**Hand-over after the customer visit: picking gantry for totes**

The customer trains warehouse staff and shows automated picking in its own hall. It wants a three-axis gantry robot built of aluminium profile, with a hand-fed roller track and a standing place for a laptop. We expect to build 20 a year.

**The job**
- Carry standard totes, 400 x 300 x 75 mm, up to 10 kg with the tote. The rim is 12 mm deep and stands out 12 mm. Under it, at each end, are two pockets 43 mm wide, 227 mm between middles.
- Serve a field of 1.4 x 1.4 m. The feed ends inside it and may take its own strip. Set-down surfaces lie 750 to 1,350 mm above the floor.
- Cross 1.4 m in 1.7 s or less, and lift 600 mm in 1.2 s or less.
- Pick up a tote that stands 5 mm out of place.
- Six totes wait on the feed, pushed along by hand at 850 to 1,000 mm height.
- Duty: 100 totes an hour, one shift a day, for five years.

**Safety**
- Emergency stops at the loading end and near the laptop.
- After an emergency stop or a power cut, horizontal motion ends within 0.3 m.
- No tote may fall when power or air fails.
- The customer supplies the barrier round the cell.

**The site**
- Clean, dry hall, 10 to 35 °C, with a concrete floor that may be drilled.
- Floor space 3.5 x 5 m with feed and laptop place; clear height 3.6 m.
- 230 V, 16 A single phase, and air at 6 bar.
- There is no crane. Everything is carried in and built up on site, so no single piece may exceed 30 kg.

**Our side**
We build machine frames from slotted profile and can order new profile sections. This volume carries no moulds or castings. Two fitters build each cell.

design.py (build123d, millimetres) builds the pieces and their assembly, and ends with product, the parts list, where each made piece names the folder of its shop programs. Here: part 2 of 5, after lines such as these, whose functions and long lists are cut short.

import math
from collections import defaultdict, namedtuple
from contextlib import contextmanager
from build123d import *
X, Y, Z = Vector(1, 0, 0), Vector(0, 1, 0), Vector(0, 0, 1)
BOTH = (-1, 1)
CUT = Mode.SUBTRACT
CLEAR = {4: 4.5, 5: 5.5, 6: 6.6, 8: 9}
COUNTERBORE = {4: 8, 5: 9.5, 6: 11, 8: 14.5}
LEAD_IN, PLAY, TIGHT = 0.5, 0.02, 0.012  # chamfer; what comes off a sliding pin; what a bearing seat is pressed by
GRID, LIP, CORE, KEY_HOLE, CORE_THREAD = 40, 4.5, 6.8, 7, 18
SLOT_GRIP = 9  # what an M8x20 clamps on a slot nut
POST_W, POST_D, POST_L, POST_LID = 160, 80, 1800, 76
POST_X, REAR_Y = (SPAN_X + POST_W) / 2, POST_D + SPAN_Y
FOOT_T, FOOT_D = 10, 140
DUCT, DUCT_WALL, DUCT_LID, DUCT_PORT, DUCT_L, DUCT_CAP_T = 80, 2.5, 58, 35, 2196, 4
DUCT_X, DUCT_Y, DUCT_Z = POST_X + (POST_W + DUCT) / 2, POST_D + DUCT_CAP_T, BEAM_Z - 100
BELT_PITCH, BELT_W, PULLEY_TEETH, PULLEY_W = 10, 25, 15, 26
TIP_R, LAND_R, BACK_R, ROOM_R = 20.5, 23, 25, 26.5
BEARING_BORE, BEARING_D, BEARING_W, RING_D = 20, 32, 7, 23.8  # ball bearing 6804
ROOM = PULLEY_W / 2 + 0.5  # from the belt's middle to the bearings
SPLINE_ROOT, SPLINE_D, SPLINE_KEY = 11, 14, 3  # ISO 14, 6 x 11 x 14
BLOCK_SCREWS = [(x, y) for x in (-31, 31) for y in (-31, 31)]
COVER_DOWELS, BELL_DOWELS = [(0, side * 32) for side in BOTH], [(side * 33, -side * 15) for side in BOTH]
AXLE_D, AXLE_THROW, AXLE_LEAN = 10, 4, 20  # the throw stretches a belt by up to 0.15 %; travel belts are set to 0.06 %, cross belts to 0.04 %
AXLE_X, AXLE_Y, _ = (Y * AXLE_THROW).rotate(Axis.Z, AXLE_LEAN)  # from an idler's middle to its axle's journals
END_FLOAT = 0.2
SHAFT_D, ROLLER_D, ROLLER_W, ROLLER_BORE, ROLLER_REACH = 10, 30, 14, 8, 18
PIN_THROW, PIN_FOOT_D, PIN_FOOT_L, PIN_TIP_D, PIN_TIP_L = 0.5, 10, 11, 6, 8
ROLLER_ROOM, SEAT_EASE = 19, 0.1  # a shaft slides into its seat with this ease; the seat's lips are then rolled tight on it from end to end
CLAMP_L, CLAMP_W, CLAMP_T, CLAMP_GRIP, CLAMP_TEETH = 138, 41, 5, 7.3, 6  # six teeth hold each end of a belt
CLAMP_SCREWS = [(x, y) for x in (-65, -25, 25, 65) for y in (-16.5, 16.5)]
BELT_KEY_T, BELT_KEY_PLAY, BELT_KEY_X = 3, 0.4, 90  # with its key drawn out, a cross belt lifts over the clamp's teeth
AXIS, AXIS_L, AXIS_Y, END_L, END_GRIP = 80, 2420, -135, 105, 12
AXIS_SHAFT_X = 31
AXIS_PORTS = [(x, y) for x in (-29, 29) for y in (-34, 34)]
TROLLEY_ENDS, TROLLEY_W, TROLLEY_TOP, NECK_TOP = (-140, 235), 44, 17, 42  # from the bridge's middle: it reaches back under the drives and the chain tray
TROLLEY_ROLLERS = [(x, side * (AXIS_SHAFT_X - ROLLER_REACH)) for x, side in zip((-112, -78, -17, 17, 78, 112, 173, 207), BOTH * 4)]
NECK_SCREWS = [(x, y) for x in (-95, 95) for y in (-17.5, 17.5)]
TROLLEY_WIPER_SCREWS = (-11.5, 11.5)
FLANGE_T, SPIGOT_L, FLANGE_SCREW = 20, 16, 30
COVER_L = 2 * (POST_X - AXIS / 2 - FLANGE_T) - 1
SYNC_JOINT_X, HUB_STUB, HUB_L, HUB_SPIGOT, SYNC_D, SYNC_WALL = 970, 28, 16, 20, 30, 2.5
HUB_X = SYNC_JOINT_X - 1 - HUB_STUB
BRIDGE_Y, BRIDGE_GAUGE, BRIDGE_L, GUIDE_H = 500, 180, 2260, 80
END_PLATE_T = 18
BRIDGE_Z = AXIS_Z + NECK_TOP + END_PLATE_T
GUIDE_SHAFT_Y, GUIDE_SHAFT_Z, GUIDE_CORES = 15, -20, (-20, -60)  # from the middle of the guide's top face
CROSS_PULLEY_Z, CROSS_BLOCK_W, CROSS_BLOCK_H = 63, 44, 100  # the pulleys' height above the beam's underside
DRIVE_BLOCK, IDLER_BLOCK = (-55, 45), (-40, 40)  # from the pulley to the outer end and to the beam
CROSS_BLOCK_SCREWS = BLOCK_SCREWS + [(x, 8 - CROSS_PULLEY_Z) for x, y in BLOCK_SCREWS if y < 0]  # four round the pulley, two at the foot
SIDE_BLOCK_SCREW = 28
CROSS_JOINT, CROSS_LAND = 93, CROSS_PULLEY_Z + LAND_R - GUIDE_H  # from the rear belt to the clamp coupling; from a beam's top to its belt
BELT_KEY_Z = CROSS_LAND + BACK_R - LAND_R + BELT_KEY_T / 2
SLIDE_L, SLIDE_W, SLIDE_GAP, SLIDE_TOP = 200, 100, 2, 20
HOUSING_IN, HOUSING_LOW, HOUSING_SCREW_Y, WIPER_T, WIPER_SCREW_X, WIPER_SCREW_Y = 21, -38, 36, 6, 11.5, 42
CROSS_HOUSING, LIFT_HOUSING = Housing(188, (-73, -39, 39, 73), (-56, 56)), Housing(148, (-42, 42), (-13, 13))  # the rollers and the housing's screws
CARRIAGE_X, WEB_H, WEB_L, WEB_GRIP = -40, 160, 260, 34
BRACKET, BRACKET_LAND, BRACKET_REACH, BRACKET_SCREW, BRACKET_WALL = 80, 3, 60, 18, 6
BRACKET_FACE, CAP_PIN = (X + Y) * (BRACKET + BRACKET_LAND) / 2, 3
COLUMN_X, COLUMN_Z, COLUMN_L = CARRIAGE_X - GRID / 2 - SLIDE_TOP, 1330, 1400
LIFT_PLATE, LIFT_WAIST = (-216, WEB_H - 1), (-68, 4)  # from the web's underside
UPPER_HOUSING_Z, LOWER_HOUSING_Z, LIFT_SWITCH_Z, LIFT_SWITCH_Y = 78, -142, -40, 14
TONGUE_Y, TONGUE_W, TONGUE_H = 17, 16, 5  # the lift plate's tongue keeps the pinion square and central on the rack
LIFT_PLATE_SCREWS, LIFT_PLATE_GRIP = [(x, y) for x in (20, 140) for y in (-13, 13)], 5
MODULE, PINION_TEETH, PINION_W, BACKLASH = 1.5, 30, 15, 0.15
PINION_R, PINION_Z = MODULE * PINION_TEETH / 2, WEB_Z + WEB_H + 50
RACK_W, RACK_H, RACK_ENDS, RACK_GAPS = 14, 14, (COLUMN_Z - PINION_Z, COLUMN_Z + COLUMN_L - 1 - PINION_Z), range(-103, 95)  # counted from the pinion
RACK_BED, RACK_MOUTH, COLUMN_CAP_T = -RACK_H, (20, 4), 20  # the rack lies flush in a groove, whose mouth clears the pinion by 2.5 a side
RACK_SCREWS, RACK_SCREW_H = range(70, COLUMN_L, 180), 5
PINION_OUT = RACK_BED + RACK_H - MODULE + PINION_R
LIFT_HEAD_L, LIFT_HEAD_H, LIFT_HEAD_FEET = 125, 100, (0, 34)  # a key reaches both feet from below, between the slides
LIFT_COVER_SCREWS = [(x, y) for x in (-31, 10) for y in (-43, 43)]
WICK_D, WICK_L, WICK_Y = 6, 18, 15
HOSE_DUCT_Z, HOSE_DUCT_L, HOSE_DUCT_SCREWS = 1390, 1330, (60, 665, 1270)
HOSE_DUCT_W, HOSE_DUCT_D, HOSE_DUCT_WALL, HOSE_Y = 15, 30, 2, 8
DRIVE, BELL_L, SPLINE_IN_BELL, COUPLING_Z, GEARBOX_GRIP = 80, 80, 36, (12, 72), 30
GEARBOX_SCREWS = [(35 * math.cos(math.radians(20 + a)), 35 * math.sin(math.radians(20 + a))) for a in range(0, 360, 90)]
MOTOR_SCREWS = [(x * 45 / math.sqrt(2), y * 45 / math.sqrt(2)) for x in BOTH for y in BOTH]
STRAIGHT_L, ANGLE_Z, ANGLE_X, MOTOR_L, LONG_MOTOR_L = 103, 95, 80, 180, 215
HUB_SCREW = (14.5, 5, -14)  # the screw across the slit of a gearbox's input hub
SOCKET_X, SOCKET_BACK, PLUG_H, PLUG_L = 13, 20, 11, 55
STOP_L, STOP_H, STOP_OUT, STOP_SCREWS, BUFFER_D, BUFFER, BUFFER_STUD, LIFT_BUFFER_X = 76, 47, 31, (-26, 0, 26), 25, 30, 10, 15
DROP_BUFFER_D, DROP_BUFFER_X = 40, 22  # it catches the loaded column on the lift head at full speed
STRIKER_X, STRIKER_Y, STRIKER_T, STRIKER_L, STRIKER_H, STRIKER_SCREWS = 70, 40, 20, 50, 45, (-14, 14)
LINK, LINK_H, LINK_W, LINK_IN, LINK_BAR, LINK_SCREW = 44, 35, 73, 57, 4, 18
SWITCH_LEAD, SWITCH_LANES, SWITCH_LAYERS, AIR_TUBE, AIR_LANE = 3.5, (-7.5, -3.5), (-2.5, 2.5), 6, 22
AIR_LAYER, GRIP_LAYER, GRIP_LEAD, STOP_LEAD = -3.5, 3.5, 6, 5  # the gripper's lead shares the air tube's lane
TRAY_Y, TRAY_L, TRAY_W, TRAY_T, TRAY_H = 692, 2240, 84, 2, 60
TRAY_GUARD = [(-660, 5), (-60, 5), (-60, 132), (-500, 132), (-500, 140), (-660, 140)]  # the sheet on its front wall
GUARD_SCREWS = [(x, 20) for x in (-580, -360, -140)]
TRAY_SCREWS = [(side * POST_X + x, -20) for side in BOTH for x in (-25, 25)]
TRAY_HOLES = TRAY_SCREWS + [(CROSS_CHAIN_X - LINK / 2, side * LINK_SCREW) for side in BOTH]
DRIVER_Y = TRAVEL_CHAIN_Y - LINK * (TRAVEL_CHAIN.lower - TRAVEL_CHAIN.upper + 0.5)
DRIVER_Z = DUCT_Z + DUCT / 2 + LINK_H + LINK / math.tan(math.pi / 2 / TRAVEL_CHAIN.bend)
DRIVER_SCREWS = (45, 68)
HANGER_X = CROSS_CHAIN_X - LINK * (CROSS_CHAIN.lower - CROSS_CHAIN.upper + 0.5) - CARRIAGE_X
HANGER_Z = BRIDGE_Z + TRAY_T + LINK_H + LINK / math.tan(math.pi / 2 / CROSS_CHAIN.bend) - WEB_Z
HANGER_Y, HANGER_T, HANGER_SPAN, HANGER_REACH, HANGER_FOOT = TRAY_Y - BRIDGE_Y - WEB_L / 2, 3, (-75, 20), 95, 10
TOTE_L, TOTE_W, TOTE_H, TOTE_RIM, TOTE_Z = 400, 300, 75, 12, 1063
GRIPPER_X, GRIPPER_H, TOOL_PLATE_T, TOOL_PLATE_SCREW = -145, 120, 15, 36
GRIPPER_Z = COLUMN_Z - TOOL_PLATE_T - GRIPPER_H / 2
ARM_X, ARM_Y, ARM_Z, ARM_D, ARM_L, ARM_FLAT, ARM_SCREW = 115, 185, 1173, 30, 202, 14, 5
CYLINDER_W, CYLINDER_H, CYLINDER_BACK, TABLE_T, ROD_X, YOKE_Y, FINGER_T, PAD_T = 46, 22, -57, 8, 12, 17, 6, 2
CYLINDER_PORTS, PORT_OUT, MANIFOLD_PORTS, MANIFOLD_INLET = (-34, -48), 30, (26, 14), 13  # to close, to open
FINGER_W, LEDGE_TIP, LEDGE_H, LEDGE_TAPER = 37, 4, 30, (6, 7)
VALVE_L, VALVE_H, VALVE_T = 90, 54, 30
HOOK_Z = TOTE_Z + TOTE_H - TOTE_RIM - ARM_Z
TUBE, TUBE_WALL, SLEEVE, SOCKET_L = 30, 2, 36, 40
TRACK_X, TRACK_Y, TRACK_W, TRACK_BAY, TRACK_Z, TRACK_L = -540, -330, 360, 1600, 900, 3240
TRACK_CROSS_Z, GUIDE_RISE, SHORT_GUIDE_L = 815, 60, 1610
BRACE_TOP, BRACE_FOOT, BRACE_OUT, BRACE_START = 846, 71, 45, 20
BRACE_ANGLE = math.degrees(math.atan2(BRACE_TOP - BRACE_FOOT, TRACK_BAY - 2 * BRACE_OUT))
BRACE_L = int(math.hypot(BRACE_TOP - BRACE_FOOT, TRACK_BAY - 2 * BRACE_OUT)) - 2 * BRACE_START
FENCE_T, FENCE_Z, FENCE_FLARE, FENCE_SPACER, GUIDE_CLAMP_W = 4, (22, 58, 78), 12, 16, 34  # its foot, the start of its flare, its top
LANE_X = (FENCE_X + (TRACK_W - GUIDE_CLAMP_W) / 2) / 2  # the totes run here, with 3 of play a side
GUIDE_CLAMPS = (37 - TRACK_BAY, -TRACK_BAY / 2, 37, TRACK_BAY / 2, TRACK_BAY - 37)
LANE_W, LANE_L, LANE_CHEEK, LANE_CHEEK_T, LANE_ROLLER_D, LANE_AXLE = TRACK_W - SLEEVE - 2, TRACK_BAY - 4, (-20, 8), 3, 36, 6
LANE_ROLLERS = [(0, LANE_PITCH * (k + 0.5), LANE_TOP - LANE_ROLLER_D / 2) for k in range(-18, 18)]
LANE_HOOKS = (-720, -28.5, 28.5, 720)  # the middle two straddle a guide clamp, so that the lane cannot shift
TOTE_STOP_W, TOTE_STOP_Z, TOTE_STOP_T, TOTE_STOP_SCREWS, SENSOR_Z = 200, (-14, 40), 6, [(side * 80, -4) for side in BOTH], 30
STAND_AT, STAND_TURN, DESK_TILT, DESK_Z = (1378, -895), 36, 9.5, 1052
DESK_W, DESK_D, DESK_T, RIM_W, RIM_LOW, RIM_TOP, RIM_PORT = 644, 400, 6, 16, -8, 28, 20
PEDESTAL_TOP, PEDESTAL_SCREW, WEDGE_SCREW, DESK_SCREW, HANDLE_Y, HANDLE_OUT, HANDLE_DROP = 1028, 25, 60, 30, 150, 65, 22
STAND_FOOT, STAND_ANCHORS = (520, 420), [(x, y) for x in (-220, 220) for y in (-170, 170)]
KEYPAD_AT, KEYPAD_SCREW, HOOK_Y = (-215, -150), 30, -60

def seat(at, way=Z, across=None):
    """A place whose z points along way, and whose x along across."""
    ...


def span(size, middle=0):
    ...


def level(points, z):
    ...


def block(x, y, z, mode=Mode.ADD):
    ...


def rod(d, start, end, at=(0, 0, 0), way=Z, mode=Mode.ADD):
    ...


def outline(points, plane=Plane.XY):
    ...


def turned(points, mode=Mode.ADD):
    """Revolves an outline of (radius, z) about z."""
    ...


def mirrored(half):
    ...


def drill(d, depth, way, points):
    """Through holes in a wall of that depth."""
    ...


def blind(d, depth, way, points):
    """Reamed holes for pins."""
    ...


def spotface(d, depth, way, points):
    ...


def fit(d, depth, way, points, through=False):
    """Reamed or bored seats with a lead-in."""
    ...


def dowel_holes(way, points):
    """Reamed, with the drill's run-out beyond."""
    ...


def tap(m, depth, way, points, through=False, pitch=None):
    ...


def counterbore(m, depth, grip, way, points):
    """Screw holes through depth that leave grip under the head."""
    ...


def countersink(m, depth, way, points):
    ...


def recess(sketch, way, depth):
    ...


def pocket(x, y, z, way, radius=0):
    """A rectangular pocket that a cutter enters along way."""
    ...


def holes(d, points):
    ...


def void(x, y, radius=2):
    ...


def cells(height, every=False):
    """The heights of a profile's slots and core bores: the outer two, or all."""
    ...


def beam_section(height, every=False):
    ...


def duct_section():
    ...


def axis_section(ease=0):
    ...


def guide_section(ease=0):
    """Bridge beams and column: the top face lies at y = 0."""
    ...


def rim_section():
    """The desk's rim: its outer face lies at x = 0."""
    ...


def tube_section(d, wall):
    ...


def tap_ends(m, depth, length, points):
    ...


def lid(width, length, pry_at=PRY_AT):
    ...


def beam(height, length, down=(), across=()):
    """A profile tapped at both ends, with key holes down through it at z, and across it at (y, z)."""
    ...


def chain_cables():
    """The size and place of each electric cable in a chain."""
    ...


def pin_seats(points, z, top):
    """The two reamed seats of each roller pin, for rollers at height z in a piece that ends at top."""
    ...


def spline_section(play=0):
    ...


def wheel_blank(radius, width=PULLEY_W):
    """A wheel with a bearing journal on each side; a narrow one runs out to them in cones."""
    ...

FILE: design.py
def make_belt_clamp():
    deep, gap = 2.6, 7.4
    with BuildPart() as piece:  # square grooves for the AT10 teeth
        block(span(CLAMP_L), span(CLAMP_W), (-CLAMP_T, 0))
        for k in range(-CLAMP_TEETH, CLAMP_TEETH + 1):
            pocket(span(gap, k * BELT_PITCH), span(BELT_W + 3), (-deep, 0), -Z, 1.6)
        for end in BOTH:
            pocket((end * ((CLAMP_TEETH + 1) * BELT_PITCH - gap / 2), end * CLAMP_L), span(BELT_W + 3), (-deep, 0), -Z, 1.6)
        tap(4, CLAMP_T, -Z, level(CLAMP_SCREWS, 0), through=True)
    return piece.part


def make_belt_key():
    """It is pushed in from a slide's end over the belt's back, and keeps the teeth in the clamp."""
    with BuildPart() as piece:
        with BuildSketch():
            RectangleRounded(SLIDE_L, BELT_W + 0.8, 3)
        extrude(amount=BELT_KEY_T)
    return piece.part


def belt_way(length, bed, low, land, top, key=0):
    """The belt's channel and the clamp's bed and screws, in a piece that reaches from low to top. Without a key, the clamp squeezes the belt."""
    pocket(span(length), span(BELT_W + 1), (low, land + BACK_R - LAND_R + key), Z)
    pocket(span(bed), span(CLAMP_W + 3), (low, land if key else land + 0.2), Z)
    counterbore(4, top - land, CLAMP_GRIP, -Z, level(CLAMP_SCREWS, top))


def pulley_seat(idler, outer, side=1):
    """The bearing's seat, or the tension axle's, in a wall from ROOM to outer."""
    if idler:
        fit(AXLE_D, outer - ROOM, Z * side, [(AXLE_X, AXLE_Y * idler, side * ROOM)], through=True)
    else:
        fit(BEARING_D, BEARING_W + END_FLOAT, Z * side, [(0, 0, side * ROOM)])
        drill(BEARING_D - 4, outer - ROOM - BEARING_W, Z * side, [(0, 0, side * (ROOM + BEARING_W))])


def axle_lock(y, end, side=1):
    """The set screw's hole, from the block's outer end to the axle's journal."""
    z = side * (ROOM + CROSS_BLOCK_W / 2) / 2
    spotface(CLEAR[5], end - 16, X, [(-end, y, z)])
    tap(5, 11, X, [(-16, y, z)], through=True)


# ---------------------------------------------------------------- travel axes

def make_axis_housing(ease=0):
    with BuildPart() as piece:
        extrude(axis_section(ease), amount=AXIS_L)
        tap_ends(5, 15, AXIS_L, AXIS_PORTS)
        for side in BOTH:  # a driver and a key reach each roller pin here
            drill(8, 6, Y, [(side * (AXIS_SHAFT_X - ROLLER_REACH), -AXIS / 2, AXIS_L / 2)])
            drill(4, 16, -X * side, [(side * AXIS / 2, -(ROLLER_W + PIN_FOOT_L) / 2, AXIS_L / 2)])
    return piece.part


def end_shell(tapped, idler=0):
    """Half an end block: the pulley turns about z, the housing lies toward +x, the halves meet at z = 0."""
    outer = AXIS / 2
    with BuildPart() as piece:
        block(span(END_L), span(AXIS), (0, outer))
        pocket((-ROOM_R - AXLE_THROW, END_L), span(2 * ROOM_R), (0, ROOM), Z, 20)
        pulley_seat(idler, outer)
        dowel_holes(Z, level(COVER_DOWELS, 0))
        spotface(COUNTERBORE[5], END_L - END_GRIP, X, [(-END_L / 2, y, z) for z, y in AXIS_PORTS if z > 0])
        drill(CLEAR[5], END_GRIP, -X, [(END_L / 2, y, z) for z, y in AXIS_PORTS if z > 0])
        if tapped:
            tap(5, 13, Z, level(BLOCK_SCREWS, 0))
        else:
            counterbore(5, outer, 20, -Z, level(BLOCK_SCREWS, outer))
        if not idler:
            spotface(50, 2, -Z, [(0, 0, outer)])
            dowel_holes(-Z, level(BELL_DOWELS, outer))
            tap(5, 12, -Z, [(side * FLANGE_SCREW, 0, outer) for side in BOTH])
        else:
            axle_lock(AXLE_Y * idler, END_L / 2)
    return piece.part


def make_drive_shell():
    return end_shell(False)


def make_tapped_drive_shell():
    return end_shell(True)


def make_idler_shell():
    return end_shell(False, 1)


def make_tapped_idler_shell():
    return end_shell(True, -1)


def make_hub_cap():
    with BuildPart() as piece:
        turned([(0, 0), (25, 0), (25, -2), (14.2, -2), (14.2, -10), (12.5, -10), (12.5, -2), (0, -2)])
    return piece.part


def make_trolley():
    low = -ROLLER_W / 2 - PIN_FOOT_L
    with BuildPart() as piece:
        block(TROLLEY_ENDS, span(TROLLEY_W), (low, TROLLEY_TOP))
        for (first, _), (second, _) in zip(TROLLEY_ROLLERS[::2], TROLLEY_ROLLERS[1::2]):
            for side in BOTH:
                pocket((first - ROLLER_ROOM, second + ROLLER_ROOM), (0, side * TROLLEY_W / 2), span(ROLLER_W + 0.1), -Y * side, 4.5)
        pocket(span(CLAMP_L + 10), span(TROLLEY_W), (TROLLEY_TOP - 2, TROLLEY_TOP), -Z)  # the slackened clamp drops in here and frees the belt
        pin_seats(TROLLEY_ROLLERS, 0, TROLLEY_TOP)
        for side in BOTH:
            tap(4, 5, -Y * side, [(x + PIN_THROW, side * TROLLEY_W / 2, low + PIN_FOOT_L / 2) for x, y in TROLLEY_ROLLERS if y * side > 0], through=True)
        tap(5, TROLLEY_TOP - ROLLER_W / 2, -Z, level(NECK_SCREWS, TROLLEY_TOP), through=True)
        for end, x in zip(BOTH, TROLLEY_ENDS):
            tap(4, 8, -X * end, [(x, 0, z) for z in TROLLEY_WIPER_SCREWS])
    return piece.part


def make_trolley_wiper():
    """It lies on a trolley's end, z = 0; its felt reaches both shafts along y."""
    with BuildPart() as piece:
        block(span(2 * TROLLEY_TOP + 2), span(TROLLEY_W + 2), (0, WIPER_T))
        block(span(12), span(TROLLEY_W + 2), (0, 4), CUT)
        countersink(4, WIPER_T, -Z, [(x, 0, WIPER_T) for x in TROLLEY_WIPER_SCREWS])
        drill(2, WIPER_T, -Z, [(0, side * 18, WIPER_T) for side in BOTH])  # oil holes, reached beside the belt
    return piece.part


def make_trolley_felt():
    with BuildPart() as piece:
        with BuildSketch():
            Rectangle(12, 2 * AXIS_SHAFT_X - 6)
            holes(SHAFT_D - 0.2, [(0, side * AXIS_SHAFT_X) for side in BOTH])
        extrude(amount=4)
    return piece.part


def make_trolley_neck():
    length = BRIDGE_GAUGE + GRID
    with BuildPart() as piece:
        block(span(length), span(TROLLEY_W), (TROLLEY_TOP, NECK_TOP))
        belt_way(length, CLAMP_L + 10, TROLLEY_TOP, LAND_R, NECK_TOP)
        drill(CLEAR[5], NECK_TOP - TROLLEY_TOP, -Z, level(NECK_SCREWS, NECK_TOP))
    return piece.part


def make_cover_flange():
    top, wide, high = FLANGE_T + SPIGOT_L, DUCT - 2 * DUCT_WALL, 48
    with BuildPart() as piece:
        block(span(DUCT), span(DUCT), (0, top))
        for side in BOTH:  # the spigot for the shaft cover
            pocket(span(DUCT), (side * high / 2, side * DUCT / 2), (FLANGE_T, top), -Z)
        pocket((wide / 2, DUCT / 2), span(DUCT), (FLANGE_T, top), -Z)
        pocket((-DUCT / 2, -high / 2), span(DUCT), (FLANGE_T, top), -Z)
        drill(38, top, -Z, [(0, 0, top)])
        counterbore(5, FLANGE_T, 10, -Z, [(0, side * FLANGE_SCREW, FLANGE_T) for side in BOTH])
        tap(4, 9, -X, [(wide / 2, 0, FLANGE_T + SPIGOT_L / 2)])
    return piece.part


def make_shaft_cover():
    inset = SPIGOT_L / 2 - 0.5
    with BuildPart() as piece:
        extrude(duct_section(), amount=COVER_L)
        drill(CLEAR[4], DUCT_WALL, -Y, [(0, DUCT / 2, z) for z in (inset, COVER_L - inset)])
    return piece.part


def make_shaft_cover_lid():
    return lid(DUCT_LID, COVER_L)


def hub_blank():
    spigot, stub, top = SYNC_D / 2 - SYNC_WALL - 0.05, (SPLINE_D - 0.04) / 2, HUB_L + HUB_SPIGOT
    outer = [(0, -HUB_STUB), (stub - LEAD_IN, -HUB_STUB), (stub, LEAD_IN - HUB_STUB), (stub, -1.5), (stub + 1.5, 0), (SYNC_D / 2 - LEAD_IN, 0), (SYNC_D / 2, LEAD_IN)]
    return outer + [(SYNC_D / 2, HUB_L), (spigot, HUB_L), (spigot, top - 1), (spigot - 1, top), (0, top)]


def make_shaft_hub():
    with BuildPart() as piece:
        turned(hub_blank())
    return piece.part


def make_synchronising_tube():
    with BuildPart() as piece:
        extrude(tube_section(SYNC_D, SYNC_WALL), amount=2 * (HUB_X - HUB_L))
    return piece.part


# ---------------------------------------------------------------- servo drive lines

def gearbox_seat(front, face):
    """The coupling's room, the gearbox's pilot, and its four screws, which go in from the front."""
    spotface(46, BELL_L - 4, -Z, [(0, 0, face - 4)])
    fit(60, 4, -Z, [(0, 0, face)])
    spotface(COUNTERBORE[6], face - front - GEARBOX_GRIP, Z, level(GEARBOX_SCREWS, front))
    drill(CLEAR[6], GEARBOX_GRIP, -Z, level(GEARBOX_SCREWS, face))


def make_coupling_housing():
    with BuildPart() as piece:
        block(span(DRIVE), span(DRIVE), (0, BELL_L))
        gearbox_seat(0, BELL_L)
        tap(5, 14, Z, level(BLOCK_SCREWS, 0))
        dowel_holes(Z, level(BELL_DOWELS, 0))
    return piece.part


def make_coupling():
    low, high = COUPLING_Z
    with BuildPart() as piece:
        turned([(0, low), (20, low), (20, 37), (18, 37), (18, 41), (20, 41), (20, high), (10, high), (10, 39), (0, 39)])
        extrude(spline_section(), amount=SPLINE_IN_BELL, mode=CUT)
        block((0, 12.8), span(6), (39, high), CUT)
        rod(5, 5, 20, (0, 0, 24), X, CUT)
        rod(5, 12, 20, (0, 0, 57), X, CUT)
    return piece.part


def motor_seat(angled):
    return seat((ANGLE_X, 0, ANGLE_Z), X, -Z) if angled else Pos(0, 0, STRAIGHT_L)


def make_gearbox(angled):
    """The case: its output face lies at z = 0."""
    with BuildPart() as piece:
        rod(59.98, -3, 0)
        rod(78, 0, 63)
        if angled:
            block(span(DRIVE), span(DRIVE), span(DRIVE, ANGLE_Z))
            chamfer(piece.edges().filter_by(Axis.Z).group_by(SortBy.LENGTH)[-1], 4)
        turned([(0, -3), (10.03, -3), (10.03, 15), (25.05, 15), (25.05, 30), (7.5, 30), (7.5, 102), (0, 102)], CUT)
        with Locations(motor_seat(angled)):
            block(span(DRIVE), span(DRIVE), (-40, 0))
            for d, depth in ((70, 3.5), (48, 25), (34.1, 43.05), (12.1, 74)):
                rod(d, -depth, 0, mode=CUT)
            rod(10, 0, DRIVE / 2, HUB_SCREW, Y, CUT)
            for at in level(MOTOR_SCREWS, 0):
                rod(5, -13, 0, at, mode=CUT)
        for at in level(GEARBOX_SCREWS, 0):
            rod(6, 0, 12, at, mode=CUT)
    return piece.part


def make_gearbox_output(angled):
    with BuildPart() as piece:
        rod(20, -40, 16)
        rod(50, 15.05, 29.95)
        block((0, 12.5), span(6), (-37, -9))  # key, DIN 6885
        if angled:
            rod(14, 29, 101)
        else:
            rod(12.5, 18, 30, mode=CUT)
    return piece.part


def make_gearbox_input(angled):
    tip = -72 if angled else -84
    with BuildPart() as piece:
        turned([(0, tip), (6, tip), (6, -43), (17, -43), (17, -23), (22, -23), (22, -5), (9.5, -5), (9.5, -35), (0, -35)])
        block((0, 22), span(2), (-33, -5), CUT)
        rod(COUNTERBORE[5], 0, 20, HUB_SCREW, Y, CUT)
        rod(CLEAR[5], -5, 0, HUB_SCREW, Y, CUT)
        rod(5, -26, -5, HUB_SCREW, Y, CUT)
    return piece.part


def make_servo(length):
    with BuildPart() as piece:
        block(span(DRIVE), span(DRIVE), (0, length))
        chamfer(piece.edges().group_by(Axis.Z)[-1], 4)
        with GridLocations(DRIVE, DRIVE, 2, 2):
            block(span(28), span(28), (10, length), CUT)
        rod(69.98, -3, 0)
        for z in (10, length - 2 * SOCKET_BACK):  # the seams of the flange and the encoder's cap
            with BuildSketch(Plane.XY.offset(z)):
                Rectangle(DRIVE, DRIVE)
                Rectangle(DRIVE - 1.2, DRIVE - 1.2, mode=CUT)
            extrude(amount=1, mode=CUT)
        for side in BOTH:  # M17 sockets for power and encoder
            rod(17, DRIVE / 2, DRIVE / 2 + 7, (side * SOCKET_X, 0, length - SOCKET_BACK), Y)
        turned([(0, -3), (9.53, -3), (9.53, 20), (22, 20), (22, 110), (6.03, 110), (6.03, length - 15), (0, length - 15)], CUT)
        drill(CLEAR[5], 10, Z, level(MOTOR_SCREWS, 0))
    return piece.part


def make_servo_rotor(length):
    with BuildPart() as piece:
        turned([(0, -35), (9.5, -35), (9.5, 20.05), (21.5, 20.05), (21.5, 109.95), (6, 109.95), (6, length - 16), (0, length - 16)])
    return piece.part


def make_servo_plug():
    with BuildPart() as piece:
        rod(22, 0, PLUG_H + 10)
        rod(18, 0, PLUG_L, (0, 0, PLUG_H), X)
        rod(17, 0, 7, mode=CUT)
    return piece.part


# ---------------------------------------------------------------- bridge

def guide_beam(length, ease, rack_screws=()):
    with BuildPart() as piece:
        extrude(guide_section(ease), amount=length)
        tap_ends(8, CORE_THREAD, length, [(0, y) for y in GUIDE_CORES])
        if rack_screws:
            counterbore(4, (GRID - RACK_W) / 2, 6, X, [(-GRID / 2, RACK_BED + RACK_SCREW_H, z) for z in rack_screws])
    return piece.part


def make_bridge_beam(ease=0):
    return guide_beam(BRIDGE_L, ease)


def make_bridge_plate():
    front = BRIDGE_GAUGE / 2 + GRID
    with BuildPart() as piece:
        block(span(POST_W), (-front, TRAY_Y - BRIDGE_Y + TRAY_W / 2), (0, END_PLATE_T))
        countersink(5, END_PLATE_T, -Z, [(y, x, END_PLATE_T) for x, y in NECK_SCREWS])
        drill(8, END_PLATE_T, -Z, [(y, x, END_PLATE_T) for x, y in CLAMP_SCREWS])  # a key reaches the belt clamp
        drill(CLEAR[8], END_PLATE_T, -Z, [(side * STRIKER_X, STRIKER_Y + y, END_PLATE_T) for side in BOTH for y in STRIKER_SCREWS])
        tap(6, END_PLATE_T, -Z, [(x * SIDE_BLOCK_SCREW, y * (front - 10), END_PLATE_T) for x in BOTH for y in BOTH], through=True)
        tap(5, 12, -Z, [(x - POST_X, TRAY_Y - BRIDGE_Y + y, END_PLATE_T) for x, y in TRAY_SCREWS if x > 0] + [(x, DRIVER_Y - BRIDGE_Y, END_PLATE_T) for x in DRIVER_SCREWS])
    return piece.part


def make_side_block():
    thick, high = 20, 38
    with BuildPart() as piece:
        block(span(AXIS), (-thick, 0), (0, high))
        counterbore(8, thick, SLOT_GRIP, Y, [(0, -thick, GRID / 2)])
        counterbore(6, high, 28, -Z, [(side * SIDE_BLOCK_SCREW, -thick / 2, high) for side in BOTH])
    return piece.part


def cross_block(idler, motor=False):
    """A bridge end block: the pulley turns about z, the beam lies toward +x; the cover closes +z at an idler, -z at a drive."""
    ends, side = (IDLER_BLOCK, 1) if idler else (DRIVE_BLOCK, -1)
    thick, wall = ROOM + CROSS_BLOCK_W / 2, 7
    with BuildPart() as piece:
        block(ends, (-CROSS_PULLEY_Z, CROSS_BLOCK_H - CROSS_PULLEY_Z), (-side * CROSS_BLOCK_W / 2, side * ROOM))
        pocket((-ROOM_R - AXLE_THROW, ends[1] - wall), span(2 * ROOM_R), span(2 * ROOM), -Z * side, 9)
        for y in BOTH:  # the belt's two ways out
            pocket((0, ends[1]), (y * (TIP_R - 3), y * ROOM_R), span(2 * ROOM), -Z * side)
        pulley_seat(idler, CROSS_BLOCK_W / 2, -side)
        dowel_holes(-Z * side, level(COVER_DOWELS, side * ROOM))
        counterbore(8, ends[1] - ends[0], wall, X, [(ends[0], GUIDE_H + y - CROSS_PULLEY_Z, 0) for y in GUIDE_CORES])
        screws = level(CROSS_BLOCK_SCREWS, side * ROOM)
        if motor:
            drill(CLEAR[5], thick, -Z * side, screws[:4])
            dowel_holes(-Z, level(BELL_DOWELS, CROSS_BLOCK_W / 2))
        tap(5, 15, -Z * side, screws[4:] if motor else screws)
        if idler:
            axle_lock(AXLE_Y, -ends[0], -1)
    return piece.part


def make_cross_drive_block():
    return cross_block(0)


def make_cross_motor_block():
    return cross_block(0, motor=True)


def make_cross_idler_block():
    return cross_block(1)


def cross_cover(idler, shut=False):
    ends, side = (IDLER_BLOCK, 1) if idler else (DRIVE_BLOCK, -1)
    outer = CROSS_BLOCK_W / 2 + 1.5 * shut
    with BuildPart() as piece:
        block(ends, (-CROSS_PULLEY_Z, CROSS_BLOCK_H - CROSS_PULLEY_Z), (side * ROOM, side * outer))
        if shut:
            fit(BEARING_D, BEARING_W + END_FLOAT, Z * side, [(0, 0, side * ROOM)])
            spotface(BEARING_D - 4, 1, Z * side, [(0, 0, side * (ROOM + BEARING_W))])
            drill(4, 2, -Z * side, [(0, 0, side * outer)])
        else:
            pulley_seat(idler, outer, side)
        counterbore(5, outer - ROOM, 3, -Z * side, level(CROSS_BLOCK_SCREWS, side * outer))
        dowel_holes(Z * side, level(COVER_DOWELS, side * ROOM))
        if idler:
            axle_lock(AXLE_Y, -ends[0])
            spotface(26, 0.5, -Z, [(AXLE_X, AXLE_Y, outer)])
    return piece.part


def make_cross_drive_cover():
    return cross_cover(0, shut=True)


def make_cross_motor_cover():
    return cross_cover(0)


def make_cross_idler_cover():
    return cross_cover(1)


def tray_section():
    with BuildSketch() as section:
        Rectangle(TRAY_W, TRAY_H, align=(Align.CENTER, Align.MIN))
        void(span(TRAY_W - 2 * TRAY_T), (TRAY_T, 2 * TRAY_H), 1)
    return section.sketch


def make_chain_tray():
    with BuildPart() as piece:
        extrude(Plane.YZ * tray_section(), amount=TRAY_L / 2, both=True)
        drill(CLEAR[5], TRAY_T, Z, level(TRAY_HOLES, 0))
        drill(CLEAR[5], TRAY_T, Y, [(x, -TRAY_W / 2, z) for x, z in GUARD_SCREWS])
    return piece.part


def make_chain_guard():
    with BuildPart() as piece:
        with BuildSketch():
            Polygon(*TRAY_GUARD, align=None)
            holes(CLEAR[5], GUARD_SCREWS)
        extrude(amount=TRAY_T)
    return piece.part


def make_chain_driver():
    """It carries the travel chain's moving end; x counts from the right axis, z from the bridge plate's top."""
    middle, low, thick = DUCT_X - POST_X, DRIVER_Z - BRIDGE_Z, 6
    with BuildPart() as piece:
        block((DRIVER_SCREWS[0] - 10, middle + 28), span(18), (low, thick))
        pocket((DRIVER_SCREWS[0] - 10, POST_W / 2 + 1), span(18), (low, 0), Z)
        drill(CLEAR[5], thick, -Z, [(x, 0, thick) for x in DRIVER_SCREWS])
        tap(5, 11, Z, [(middle + side * LINK_SCREW, 0, low) for side in BOTH])
    return piece.part


def chain_link(end):
    """It turns about y at the origin and carries the next link at x = LINK; +z is the inside of the bend."""
    inner, outer = LINK_IN / 2, LINK_W / 2
    parting = (inner + outer) / 2
    with BuildPart() as piece:
        rod(LINK_H, inner, parting - 0.1, way=Y)
        block((0, 25), (inner, parting - 0.1), span(LINK_H))
        block((18, 25), (inner, outer), span(LINK_H))
        block((18, LINK), (parting + 0.1, outer), span(LINK_H))
        rod(LINK_H, parting + 0.1, outer, (LINK, 0, 0), Y)
        rod(11.8, inner, outer, way=Y)
        rod(12, parting, outer, (LINK, 0, 0), Y, CUT)
        mirror(about=Plane.XZ)
        for side in (-1,) if end else BOTH:
            block(span(18, LINK / 2), span(LINK_IN), (side * (LINK_H / 2 - LINK_BAR), side * LINK_H / 2))
        if end:
            drill(CLEAR[5], LINK_BAR, Z, [(LINK / 2, side * LINK_SCREW, -LINK_H / 2) for side in BOTH])
    return piece.part


def make_chain_link():
    return chain_link(False)


def make_chain_end():
    return chain_link(True)


def make_cable_clamp():
    """The strain relief in a chain's end link."""
    with BuildPart() as piece:
        with BuildSketch(Plane.YZ):
            Rectangle(LINK_IN, 20)
            for d, at in chain_cables() + [(AIR_TUBE, (AIR_LANE, AIR_LAYER))]:
                holes(d, [at])
        extrude(amount=3, both=True)
    return piece.part


# ---------------------------------------------------------------- carriage and column

def housing_screws(kind, middle=0):
    return [(middle + x, side * HOUSING_SCREW_Y) for x in kind.screws for side in BOTH]


def make_slide_plate():
    thick = SLIDE_TOP - SLIDE_GAP
    with BuildPart() as piece:
        block(span(SLIDE_L), span(SLIDE_W), (SLIDE_GAP, SLIDE_TOP))
        belt_way(SLIDE_L, SLIDE_L, SLIDE_GAP, CROSS_LAND, SLIDE_TOP, BELT_KEY_T + BELT_KEY_PLAY)
        spotface(5, SLIDE_W / 2 - BELT_W, Y, [(side * BELT_KEY_X, -SLIDE_W / 2, BELT_KEY_Z) for side in BOTH])  # two set screws lock the belt's key
        tap(4, BELT_W / 2, Y, [(side * BELT_KEY_X, -BELT_W, BELT_KEY_Z) for side in BOTH], through=True)
        counterbore(6, thick, 10, -Z, level(housing_screws(CROSS_HOUSING), SLIDE_TOP))
        tap(8, thick, -Z, [(x * (GRID / 2 + BRACKET_REACH), y * BRACKET_SCREW, SLIDE_TOP) for x in BOTH for y in BOTH], through=True)
    return piece.part


def make_carriage_web():
    feet = [WEB_L / 2 + z for z in LIFT_HEAD_FEET]
    with BuildPart() as piece:
        extrude(beam_section(WEB_H, every=True), amount=WEB_L)
        drill(COUNTERBORE[6], WEB_H - GRID - 2, Y, [(0, -WEB_H / 2, z) for z in feet])  # the lift head's screws go in from below
        drill(KEY_HOLE, WEB_GRIP, -Y, [(0, WEB_H / 2, z) for z in feet])  # their play sets the pinion's backlash
        tap_ends(8, CORE_THREAD, WEB_L, [(0, y) for y in cells(WEB_H)])
    return piece.part


def make_web_cap():
    with BuildPart() as piece:
        with BuildSketch():
            RectangleRounded(GRID, WEB_H, 4)
        extrude(amount=4)
        for y in cells(WEB_H, True)[1:3]:
            rod(CORE + 0.06, -10, 0, (0, y, 0))
    return piece.part


def bracket_section():
    return outline([(0, 0), (BRACKET, 0), (BRACKET, BRACKET_LAND), (BRACKET_LAND, BRACKET), (0, BRACKET)])


def make_bracket():
    with BuildPart() as piece:
        extrude(bracket_section(), amount=BRACKET / 2, both=True)
        pocket((SLOT_GRIP, BRACKET + 20), (SLOT_GRIP, BRACKET), span(BRACKET - 2 * BRACKET_WALL), -Y, 8.5)
        drill(CLEAR[8], SLOT_GRIP, Y, [(BRACKET_REACH, 0, side * BRACKET_SCREW) for side in BOTH])
        drill(CLEAR[8], SLOT_GRIP, X, [(0, BRACKET_REACH, side * BRACKET_SCREW) for side in BOTH])
        blind(CAP_PIN, 9, -(X + Y).normalized(), [BRACKET_FACE + Z * z for z in span(BRACKET - BRACKET_WALL)])
    return piece.part


def make_bracket_cap():
    with BuildPart() as piece:
        block(span(108), span(BRACKET), (0, 2))
        for y in span(BRACKET - BRACKET_WALL):
            rod(CAP_PIN + 0.08, -8, 0, (0, y, 0))
    return piece.part


def make_lift_plate():
    thick = SLIDE_TOP - SLIDE_GAP
    with BuildPart() as piece:
        block((LIFT_PLATE[0], WEB_H + TONGUE_H), span(SLIDE_W), (SLIDE_GAP, SLIDE_TOP))
        for side, flank in zip(BOTH, span(TONGUE_W - 0.05, -TONGUE_Y)):
            pocket((LIFT_PLATE[1], WEB_H + TONGUE_H), (flank, side * SLIDE_W / 2), (SLIDE_GAP, SLIDE_TOP), -X)
        for side in BOTH:  # it passes between the two cross slides
            pocket(LIFT_WAIST, (side * (BRIDGE_GAUGE - SLIDE_W - 8) / 2, side * SLIDE_W), (SLIDE_GAP, SLIDE_TOP), -Y * side)
        counterbore(6, thick, 10, -Z, level(housing_screws(LIFT_HOUSING, UPPER_HOUSING_Z) + housing_screws(LIFT_HOUSING, LOWER_HOUSING_Z), SLIDE_TOP))
        counterbore(8, thick, LIFT_PLATE_GRIP, Z, level(LIFT_PLATE_SCREWS, SLIDE_GAP))
        tap(8, thick, -Z, [(LIFT_SWITCH_Z, side * LIFT_SWITCH_Y, SLIDE_TOP) for side in BOTH], through=True, pitch=1)
    return piece.part


def make_lift_head():
    """The pinion turns about z; the column passes at +x, the gearbox sits at +z."""
    beside = PINION_OUT - SLIDE_GAP
    with BuildPart() as piece:
        block(span(DRIVE), span(LIFT_HEAD_H), (-ROOM, LIFT_HEAD_L))
        pocket((beside, DRIVE / 2), span(LIFT_HEAD_H), (-ROOM, GRID / 2 + 3), -X)
        spotface(50, 2 * ROOM, Z, [(0, 0, -ROOM)])
        pulley_seat(0, LIFT_HEAD_L - BELL_L)
        gearbox_seat(-ROOM, LIFT_HEAD_L)
        tap(5, 15, Z, level(LIFT_COVER_SCREWS, -ROOM))
        dowel_holes(Z, level(COVER_DOWELS, -ROOM))
        pocket((-6, DRIVE), (-LIFT_HEAD_H / 2, TONGUE_H + 1 - LIFT_HEAD_H / 2), span(TONGUE_W, TONGUE_Y), Y, 4.5)  # it slides along the tongue to set the backlash
        drill(WICK_D, 24, X, [(-DRIVE / 2, side * WICK_Y, 0) for side in BOTH])
        tap(6, 13, Y, [(COLUMN_X + PINION_OUT - CARRIAGE_X, -LIFT_HEAD_H / 2, z) for z in LIFT_HEAD_FEET])
        spotface(18, 1, X, [(-DRIVE / 2, 20, 38), (-DRIVE / 2, -22, 98)])
    return piece.part


def make_lift_cover():
    outer = CROSS_BLOCK_W / 2 + 1.5
    with BuildPart() as piece:
        block((-DRIVE / 2, PINION_OUT - SLIDE_GAP), span(LIFT_HEAD_H), (-outer, -ROOM))
        fit(BEARING_D, BEARING_W + END_FLOAT, -Z, [(0, 0, -ROOM)])
        spotface(BEARING_D - 4, 1, -Z, [(0, 0, -ROOM - BEARING_W)])
        drill(16, 2, Z, [(0, 0, -outer)])
        dowel_holes(-Z, level(COVER_DOWELS, -ROOM))
        counterbore(5, outer - ROOM, 3, Z, level(LIFT_COVER_SCREWS, -outer))
    return piece.part


def pinion_gaps():
    """Involute gaps of 20 degrees; a tooth points along +x."""
    pressure = math.radians(20)
    base, root, top = PINION_R * math.cos(pressure), PINION_R - 1.25 * MODULE, PINION_R + MODULE + 0.3
    involute = lambda angle: math.tan(angle) - angle
    half = lambda r: (math.pi * MODULE / 2 + BACKLASH) / (2 * PINION_R) - involute(pressure) + involute(math.acos(min(base / r, 1)))
    spot = lambda r, side: (r * math.cos(half(r)), side * r * math.sin(half(r)))
    with BuildSketch() as gap:
        with BuildLine():
            for side in BOTH:
                Line(spot(root, side), spot(base, side))
                Spline([spot(base + (top - base) * k / 5, side) for k in range(6)])
            for r in (root, top):
                Line(spot(r, -1), spot(r, 1))
        make_face()
    with BuildSketch() as gaps:
        with PolarLocations(0, PINION_TEETH, start_angle=180 / PINION_TEETH):
            add(gap.sketch)
    return gaps.sketch

def make_pinion():
    with BuildPart() as piece:
        turned(wheel_blank(PINION_R + MODULE, PINION_W))
        extrude(pinion_gaps(), amount=ROOM, both=True, mode=CUT)
        extrude(spline_section(), amount=ROOM + BEARING_W, both=True, mode=CUT)
    return piece.part


def make_oil_wick():
    with BuildPart() as piece:  # its inner end brushes the pinion's teeth
        rod(WICK_D + 0.1, 0, WICK_L)
    return piece.part


def make_rack():
    half = lambda y: math.pi * MODULE / 4 + BACKLASH / 2 + (y - RACK_H + MODULE) * math.tan(math.radians(20))
    root = RACK_H - 2.25 * MODULE
    teeth = [(k * math.pi * MODULE + side * half(z), z) for k in RACK_GAPS for side, z in ((-1, RACK_H), (-1, root), (1, root), (1, RACK_H))]
    with BuildPart() as piece:
        side = Wire.make_polygon([(x, -RACK_W / 2, z) for x, z in [(RACK_ENDS[0], 0), (RACK_ENDS[0], RACK_H), *teeth, (RACK_ENDS[1], RACK_H), (RACK_ENDS[1], 0)]])
        extrude(Face(side), amount=RACK_W, dir=Y)
        tap(5, 10, X, [(RACK_ENDS[0], 0, RACK_H / 2)])
        tap(4, 8, Y, [(RACK_ENDS[0] + x, -RACK_W / 2, RACK_SCREW_H) for x in RACK_SCREWS])
    return piece.part


def make_column(ease=0):
    return guide_beam(COLUMN_L, ease, RACK_SCREWS)


def make_column_cap():
    with BuildPart() as piece:
        block(span(GRID), (-GUIDE_H, DROP_BUFFER_X + DROP_BUFFER_D / 2), (0, COLUMN_CAP_T))
        drill(CLEAR[8], COLUMN_CAP_T, Z, [(0, y, 0) for y in GUIDE_CORES])
        tap(8, COLUMN_CAP_T, Z, [(0, DROP_BUFFER_X, 0)], through=True)
    return piece.part


def make_hose_duct():
    with BuildPart() as piece:
        with BuildSketch():
            Rectangle(HOSE_DUCT_W, HOSE_DUCT_D)
            Rectangle(HOSE_DUCT_W - 2 * HOSE_DUCT_WALL, HOSE_DUCT_D - 2 * HOSE_DUCT_WALL, mode=CUT)
        extrude(amount=HOSE_DUCT_L)
        for side, d in zip(BOTH, (10.5, CLEAR[5])):
            drill(d, HOSE_DUCT_WALL, -X * side, [(side * HOSE_DUCT_W / 2, 0, z) for z in HOSE_DUCT_SCREWS])
    return piece.part


def make_hose_bush():
    """It lines an end of the hose duct, which lies under z = 0."""
    wide, deep = HOSE_DUCT_W - 2 * HOSE_DUCT_WALL, HOSE_DUCT_D - 2 * HOSE_DUCT_WALL
    with BuildPart() as piece:
        block(span(HOSE_DUCT_W - 0.4), span(HOSE_DUCT_D), (0, 2))
        block(span(wide + 0.08), span(deep + 0.08), (-8, 0))
        block(span(wide - 2), span(deep - 2), (-8, 2), CUT)
    return piece.part


def make_chain_hanger():
    """It is screwed to the web's rear end, y = 0, and carries the cross chain's moving end."""
    top = HANGER_Z + HANGER_T
    with BuildPart() as piece:
        with BuildSketch(Plane.YZ.offset(HANGER_SPAN[0])) as side:
            Polygon((0, HANGER_FOOT), (HANGER_T, HANGER_FOOT), (HANGER_T, HANGER_Z), (HANGER_REACH, HANGER_Z), (HANGER_REACH, top), (0, top), align=None)
            fillet(side.vertices().sort_by_distance((0, top))[0], 2 * HANGER_T)
            fillet(side.vertices().sort_by_distance((HANGER_T, HANGER_Z))[0], HANGER_T)
        extrude(amount=HANGER_SPAN[1] - HANGER_SPAN[0])
        drill(CLEAR[8], HANGER_T, Y, [(0, 0, WEB_H / 2 + z) for z in cells(WEB_H)])
        drill(CLEAR[5], HANGER_T, -Z, [(HANGER_X, HANGER_Y + side * LINK_SCREW, top) for side in BOTH])
    return piece.part


# ---------------------------------------------------------------- gripper

def make_tool_plate():
    """x counts from the column's rack face."""
    with BuildPart() as piece:
        block((-GUIDE_H - 5, LIFT_BUFFER_X + 13), span(100), (-TOOL_PLATE_T, 0))
        counterbore(5, TOOL_PLATE_T, 8, Z, [(RACK_BED + RACK_H / 2, 0, -TOOL_PLATE_T)])
        tap(6, TOOL_PLATE_T, -Z, [(LIFT_BUFFER_X, 0, 0)], through=True)
        counterbore(8, TOOL_PLATE_T, 6, Z, [(x, 0, -TOOL_PLATE_T) for x in GUIDE_CORES])
        counterbore(8, TOOL_PLATE_T, SLOT_GRIP, -Z, [(GRIPPER_X - COLUMN_X, side * TOOL_PLATE_SCREW, 0) for side in BOTH])
    return piece.part


def make_gripper_spine():
    return beam(GRIPPER_H, 2 * ARM_Y - GRID)


def make_gripper_yoke():
    return beam(GRIPPER_H, 2 * (ARM_X - ARM_FLAT), across=[(y, ARM_X - ARM_FLAT) for y in cells(GRIPPER_H)])


def make_gripper_arm():
    with BuildPart() as piece:
        rod(ARM_D, 0, ARM_L)
        pocket((-ARM_D / 2, -ARM_FLAT), span(ARM_D), span(GRIPPER_H + 1, GRIPPER_Z - ARM_Z), X)
        counterbore(8, ARM_D / 2 + ARM_FLAT, 20, -X, [(ARM_D / 2, 0, GRIPPER_Z - ARM_Z + z) for z in cells(GRIPPER_H)])
        tap(4, 11, Z, [(0, side * ARM_SCREW, 0) for side in BOTH])
    return piece.part


def table_rail(play):
    half = [(9 + play, -CYLINDER_H), (12 + play, -CYLINDER_H - 4 - play)]
    return outline(mirrored(half), Plane.XZ.offset(-CYLINDER_BACK))


def make_grip_cylinder():
    """An air slide's body. It hangs under an arm, with its guide rail underneath; its two rods point along +y."""
    with BuildPart() as piece:
        block(span(CYLINDER_W), (CYLINDER_BACK, 9), (-CYLINDER_H, 0))
        chamfer(piece.edges().filter_by(Axis.Y), 1.5)
        extrude(table_rail(0), amount=9 - CYLINDER_BACK, dir=Y)
        for y in CYLINDER_PORTS:  # push-in ports on both sides; the inner ones are plugged
            rod(10, -PORT_OUT, PORT_OUT, (0, y, -CYLINDER_H / 2), X)
        rod(5, CYLINDER_BACK - 6, CYLINDER_BACK, (0, 0, -5), Y)  # the switch that reports the finger shut
        for side in BOTH:
            rod(6.06, 0, 9, (side * ROD_X, 0, -CYLINDER_H / 2), Y, CUT)
            rod(12.06, -41, 0, (side * ROD_X, 0, -CYLINDER_H / 2), Y, CUT)
        counterbore(4, CYLINDER_H + 4, 16, Z, [(0, side * ARM_SCREW, -CYLINDER_H - 4) for side in BOTH])
    return piece.part


def make_grip_piston():
    """The air slide's table, which takes the tote's weight into the rail, with the rods and pistons that move it."""
    with BuildPart() as piece:
        block(span(FINGER_W), (CYLINDER_BACK, 10), (-CYLINDER_H - TABLE_T, -CYLINDER_H - 0.5))
        extrude(table_rail(0.1), amount=10 - CYLINDER_BACK, dir=Y, mode=CUT)
        block(span(FINGER_W), (10, YOKE_Y), (-CYLINDER_H - TABLE_T, -1))
        for side in BOTH:
            rod(COUNTERBORE[4], -CYLINDER_H - TABLE_T, -CYLINDER_H, (0, side * ARM_SCREW, 0), mode=CUT)
            rod(6, -35, 10, (side * ROD_X, 0, -CYLINDER_H / 2), Y)
            rod(12, -41, -20, (side * ROD_X, 0, -CYLINDER_H / 2), Y)
            rod(4, 10, YOKE_Y, (side * ROD_X, 0, -CYLINDER_H / 2), Y, CUT)
    return piece.part


def make_finger():
    back, foot, half, (inset, run) = YOKE_Y + FINGER_T, HOOK_Z - LEDGE_H, FINGER_W / 2, LEDGE_TAPER
    with BuildPart() as piece:
        block(span(FINGER_W), (LEDGE_TIP, back), (foot, -1))
        pocket(span(FINGER_W), (LEDGE_TIP, YOKE_Y), (HOOK_Z, -1), Y)  # the ledge under the tote's rim
        for side in BOTH:  # its tapered nose, and the ramp underneath that pushes a tote into place as the gripper comes down
            recess(outline([(side * (half - inset), LEDGE_TIP), (side * half, LEDGE_TIP), (side * half, LEDGE_TIP + run)], Plane.XY.offset(foot)), Z, LEDGE_H + 1)
            recess(outline([(LEDGE_TIP, HOOK_Z - 5), (LEDGE_TIP, foot), (back - 3, foot)], Plane.YZ.offset(side * half)), -X * side, half)
        drill(CLEAR[4], FINGER_T, Y, [(side * ROD_X, YOKE_Y, -CYLINDER_H / 2) for side in BOTH])
    return piece.part


def make_finger_pad():
    with BuildPart() as piece:
        block(span(30), span(10), (0, PAD_T))
    return piece.part


def make_air_manifold():
    with BuildPart() as piece:
        block(span(70), span(20), (0, 14))
        for side in BOTH:
            for x in MANIFOLD_PORTS:
                rod(11, 14, 28, (side * x, 0, 0))
            rod(11, -22, 0, (side * MANIFOLD_INLET, 0, 7), Y)
        drill(CLEAR[5], 14, -Z, [(0, 0, 14)])
    return piece.part


def make_grip_valve():
    """It lies on the spine's side, z = 0: air and lead come in at +y, two tubes leave each end, the fingers' switches plug in at -y."""
    with BuildPart() as piece:
        block(span(VALVE_L - 16), span(VALVE_H), (0, VALVE_T))
        chamfer(piece.edges().group_by(Axis.Z)[-1], 2)
        block(span(16), span(GRIPPER_H - 24), (0, 3))
        for side in BOTH:
            rod(11, *span(VALVE_L), (0, side * MANIFOLD_INLET, VALVE_T / 2), X)
        drill(CLEAR[5], 3, -Z, [(0, y, 3) for y in cells(GRIPPER_H)])
    return piece.part


def make_tote():
    wall, inset = 2.5, 12
    with BuildPart() as piece:
        with BuildSketch():
            RectangleRounded(TOTE_W, TOTE_L, 8)
        extrude(amount=TOTE_H)
        for side in BOTH:  # the fields between rim, foot and ribs
            for x in ((-135, -92), (-88, 88), (92, 135)):
                block(x, (side * (TOTE_L / 2 - inset), side * TOTE_L / 2), (7, TOTE_H - TOTE_RIM), CUT)
            for y in ((-185, -142), (-138, -82), (-78, 78), (82, 138), (142, 185)):
                block((side * (TOTE_W / 2 - inset), side * TOTE_W / 2), y, (7, TOTE_H - TOTE_RIM), CUT)
        block(span(TOTE_W - 2 * (inset + wall)), span(TOTE_L - 2 * (inset + wall)), (3, TOTE_H), CUT)
    return piece.part


# ---------------------------------------------------------------- roller track

def track_tube(length):
    with BuildPart() as piece:
        extrude(tube_section(TUBE, TUBE_WALL), amount=length)
    return piece.part


def make_track_rail():
    return track_tube(TRACK_L)


def make_track_guide():
    return track_tube(SHORT_GUIDE_L)


def make_track_leg():
    return track_tube(TRACK_Z - 1.5 * SLEEVE)


def make_track_rung():
    return track_tube(TRACK_W - SLEEVE)


def make_track_brace():
    return track_tube(BRACE_L)


def fence_section():
    """The face that guides the totes lies at x = 0; its top flares away from them."""
    foot, knee, top = FENCE_Z
    face = [(0, foot), (0, knee), (-FENCE_FLARE, top)]
    return outline(face + [(x - FENCE_T, y) for x, y in reversed(face)])


def make_track_fence():
    with BuildPart() as piece:
        extrude(fence_section(), amount=TRACK_L / 2, both=True)
        countersink(5, FENCE_T, -X, [(0, GUIDE_RISE / 2, -y) for y in GUIDE_CLAMPS])
    return piece.part


def make_tote_stop():
    with BuildPart() as piece:
        with BuildSketch():
            with Locations((0, sum(TOTE_STOP_Z) / 2)):
                RectangleRounded(TOTE_STOP_W, TOTE_STOP_Z[1] - TOTE_STOP_Z[0], 4)
        extrude(amount=TOTE_STOP_T)
        countersink(5, TOTE_STOP_T, -Z, level(TOTE_STOP_SCREWS, TOTE_STOP_T))
        tap(8, TOTE_STOP_T, -Z, [(0, SENSOR_Z, TOTE_STOP_T)], through=True, pitch=1)
    return piece.part


def make_tube_cap():
    plug = TUBE / 2 - TUBE_WALL + 0.04
    with BuildPart() as piece:
        turned([(0, 3), (TUBE / 2 - 1, 3), (TUBE / 2, 2), (TUBE / 2, 0), (plug, 0), (plug, -10), (plug - 1.5, -10), (plug - 1.5, 1), (0, 1)])
    return piece.part


def make_tee_clamp():
    with BuildPart() as piece:
        rod(SLEEVE, *span(SLEEVE + 2), way=X)
        rod(SLEEVE - 1, 0, SOCKET_L)
        rod(TUBE, *span(SLEEVE + 2), way=X, mode=CUT)
        rod(TUBE, SLEEVE / 2, SOCKET_L, mode=CUT)
        for side in BOTH:  # the sockets of its screw and nut
            rod(8, side * (TUBE / 2 + 1), side * SLEEVE, (0, 0, SOCKET_L - 12), Y, CUT)
    return piece.part


def brace_socket(side):
    """Where a brace leaves its clamp: down and toward side x."""
    return Pos(side * BRACE_OUT, 0, 0) * Rot(0, side * (90 + BRACE_ANGLE), 0)


def brace_clamp(sides):
    with BuildPart() as piece:
        rod(SLEEVE, *span(22))
        for side in sides:
            block((0, side * BRACE_OUT), span(14), span(20))
            with Locations(brace_socket(side)):
                rod(28, *span(22), way=Y)
                rod(SLEEVE, 11, 65)
                rod(TUBE, BRACE_START, 65, mode=CUT)
        rod(TUBE, *span(22), mode=CUT)
    return piece.part


def make_brace_clamp():
    return brace_clamp((1,))


def make_double_brace_clamp():
    return brace_clamp(BOTH)


def make_guide_clamp():
    with BuildPart() as piece:
        block(span(SLEEVE), span(GUIDE_CLAMP_W), (0, GUIDE_RISE))
        for z in (0, GUIDE_RISE):
            rod(GUIDE_CLAMP_W, *span(SLEEVE), (0, 0, z), X)
            rod(TUBE, *span(SLEEVE), (0, 0, z), X, CUT)
        rod(5, *span(GUIDE_CLAMP_W), (0, 0, GUIDE_RISE / 2), Y, CUT)
    return piece.part


def make_roller_lane():
    """A lane's steel frame, whose hooks lie on the track's rails; it runs along y."""
    half = LANE_W / 2
    with BuildPart() as piece:
        block(span(LANE_W), span(LANE_L), LANE_CHEEK)
        block(span(LANE_W - 2 * LANE_CHEEK_T), span(LANE_L - 12), LANE_CHEEK, CUT)
        for side in BOTH:
            for y in LANE_HOOKS:
                block((side * half, side * (TRACK_W + TUBE) / 2), span(20, y), (4, TUBE / 2 + 2))
                rod(TUBE, *span(20, y), (side * TRACK_W / 2, 0, 0), Y, CUT)
        drill(LANE_AXLE, LANE_W, X, [(-half, y, z) for _, y, z in LANE_ROLLERS])
        drill(5, LANE_L, Y, [(LANE_X + x, -LANE_L / 2, z) for x, z in TOTE_STOP_SCREWS])
    return piece.part


def make_lane_roller():
    with BuildPart() as piece:
        rod(LANE_ROLLER_D, *span(LANE_W - 2 * LANE_CHEEK_T - 2), way=X)
        rod(LANE_AXLE, *span(LANE_W - 1), way=X)
    return piece.part


# ---------------------------------------------------------------- laptop stand

def make_stand_foot():
    with BuildPart() as piece:
        with BuildSketch():
            RectangleRounded(*STAND_FOOT, 40)
        extrude(amount=FOOT_T)
        drill(11, FOOT_T, Z, level(STAND_ANCHORS, 0))
        countersink(8, FOOT_T, Z, [(side * PEDESTAL_SCREW, 0, 0) for side in BOTH])
    return piece.part


def make_pedestal():
    with BuildPart() as piece:
        for w, d, top in ((76, 56, 660), (68, 48, PEDESTAL_TOP)):
            with BuildSketch(Plane.XY.offset(FOOT_T)):
                RectangleRounded(w, d, 5)
            extrude(amount=top - FOOT_T)
        block(span(150), span(80), (PEDESTAL_TOP - 4, PEDESTAL_TOP))
        for side in BOTH:
            rod(8, FOOT_T, FOOT_T + 14, (side * PEDESTAL_SCREW, 0, 0), mode=CUT)
        drill(CLEAR[5], 4, -Z, [(side * WEDGE_SCREW, 0, PEDESTAL_TOP) for side in BOTH])
    return piece.part


def wedge_section():
    high, rise = DESK_Z - PEDESTAL_TOP, 40 * math.tan(math.radians(DESK_TILT))
    return outline([(-40, 0), (40, 0), (40, high + rise), (-40, high - rise)])


def make_desk_wedge():
    with BuildPart() as piece:
        extrude(wedge_section(), amount=75, both=True)
        tap(5, 11, Y, [(0, 0, side * WEDGE_SCREW) for side in BOTH])
        tap(5, 12, -Y.rotate(Axis.Z, DESK_TILT), [(0, DESK_Z - PEDESTAL_TOP, side * DESK_SCREW) for side in BOTH])
    return piece.part


def make_desk_board():
    with BuildPart() as piece:
        with BuildSketch():
            RectangleRounded(DESK_W - 2 * RIM_W + 11, DESK_D - 2 * RIM_W + 11, 3)
        extrude(amount=DESK_T)
        countersink(5, DESK_T, -Z, [(side * DESK_SCREW, 0, DESK_T) for side in BOTH])
        tap(4, DESK_T, Z, [(KEYPAD_AT[0] + side * KEYPAD_SCREW, KEYPAD_AT[1], 0) for side in BOTH], through=True)
    return piece.part


def make_long_rim():
    with BuildPart() as piece:
        extrude(rim_section(), amount=DESK_W / 2, both=True)
        countersink(5, RIM_W, X, [(0, RIM_PORT, z) for z in span(DESK_W - RIM_W)])
    return piece.part


def make_short_rim():
    length = DESK_D - 2 * RIM_W
    with BuildPart() as piece:
        extrude(rim_section(), amount=length / 2, both=True)
        for end in BOTH:
            tap(5, 12, -Z * end, [(RIM_W / 2, RIM_PORT, end * length / 2)])
        tap(5, RIM_W - 5, X, [(5, 10, z) for z in (-HANDLE_Y, -HOOK_Y, HANDLE_Y)], through=True)
    return piece.part


def make_rim_cap():
    with BuildPart() as piece:
        with BuildSketch():
            with Locations((0, (RIM_LOW + RIM_TOP) / 2)):
                RectangleRounded(RIM_W, RIM_TOP - RIM_LOW, 2)
        extrude(amount=2)
        rod(4.26, -4, 0, (0, RIM_PORT, 0))
    return piece.part


def make_desk_handle():
    """Two arms and a grip along y; it bears on the rim at x = 0."""
    with BuildPart() as piece:
        rod(28, *span(2 * HANDLE_Y), (HANDLE_OUT, 0, -HANDLE_DROP - 10), Y)
        for y in span(2 * HANDLE_Y):
            rod(35, *span(26, y), (HANDLE_OUT, 0, -HANDLE_DROP - 10), Y)
            extrude(outline([(0, 14), (10, 14), (HANDLE_OUT + 6, -HANDLE_DROP), (HANDLE_OUT - 6, -HANDLE_DROP - 20), (0, -14)], Plane.XZ.offset(-y)), amount=10, both=True)
            counterbore(5, 50, 10, -X, [(50, y, 0)])
    return piece.part


def make_desk_hook():
    with BuildPart() as piece:
        block((-10, 0), span(40), (-40, 24))
        rod(6, -42, -10, (0, 0, -18), X)
        rod(7, -22, 22, (-42, 0, 0))
        drill(CLEAR[5], 10, X, [(-10, 0, 0)])
    return piece.part
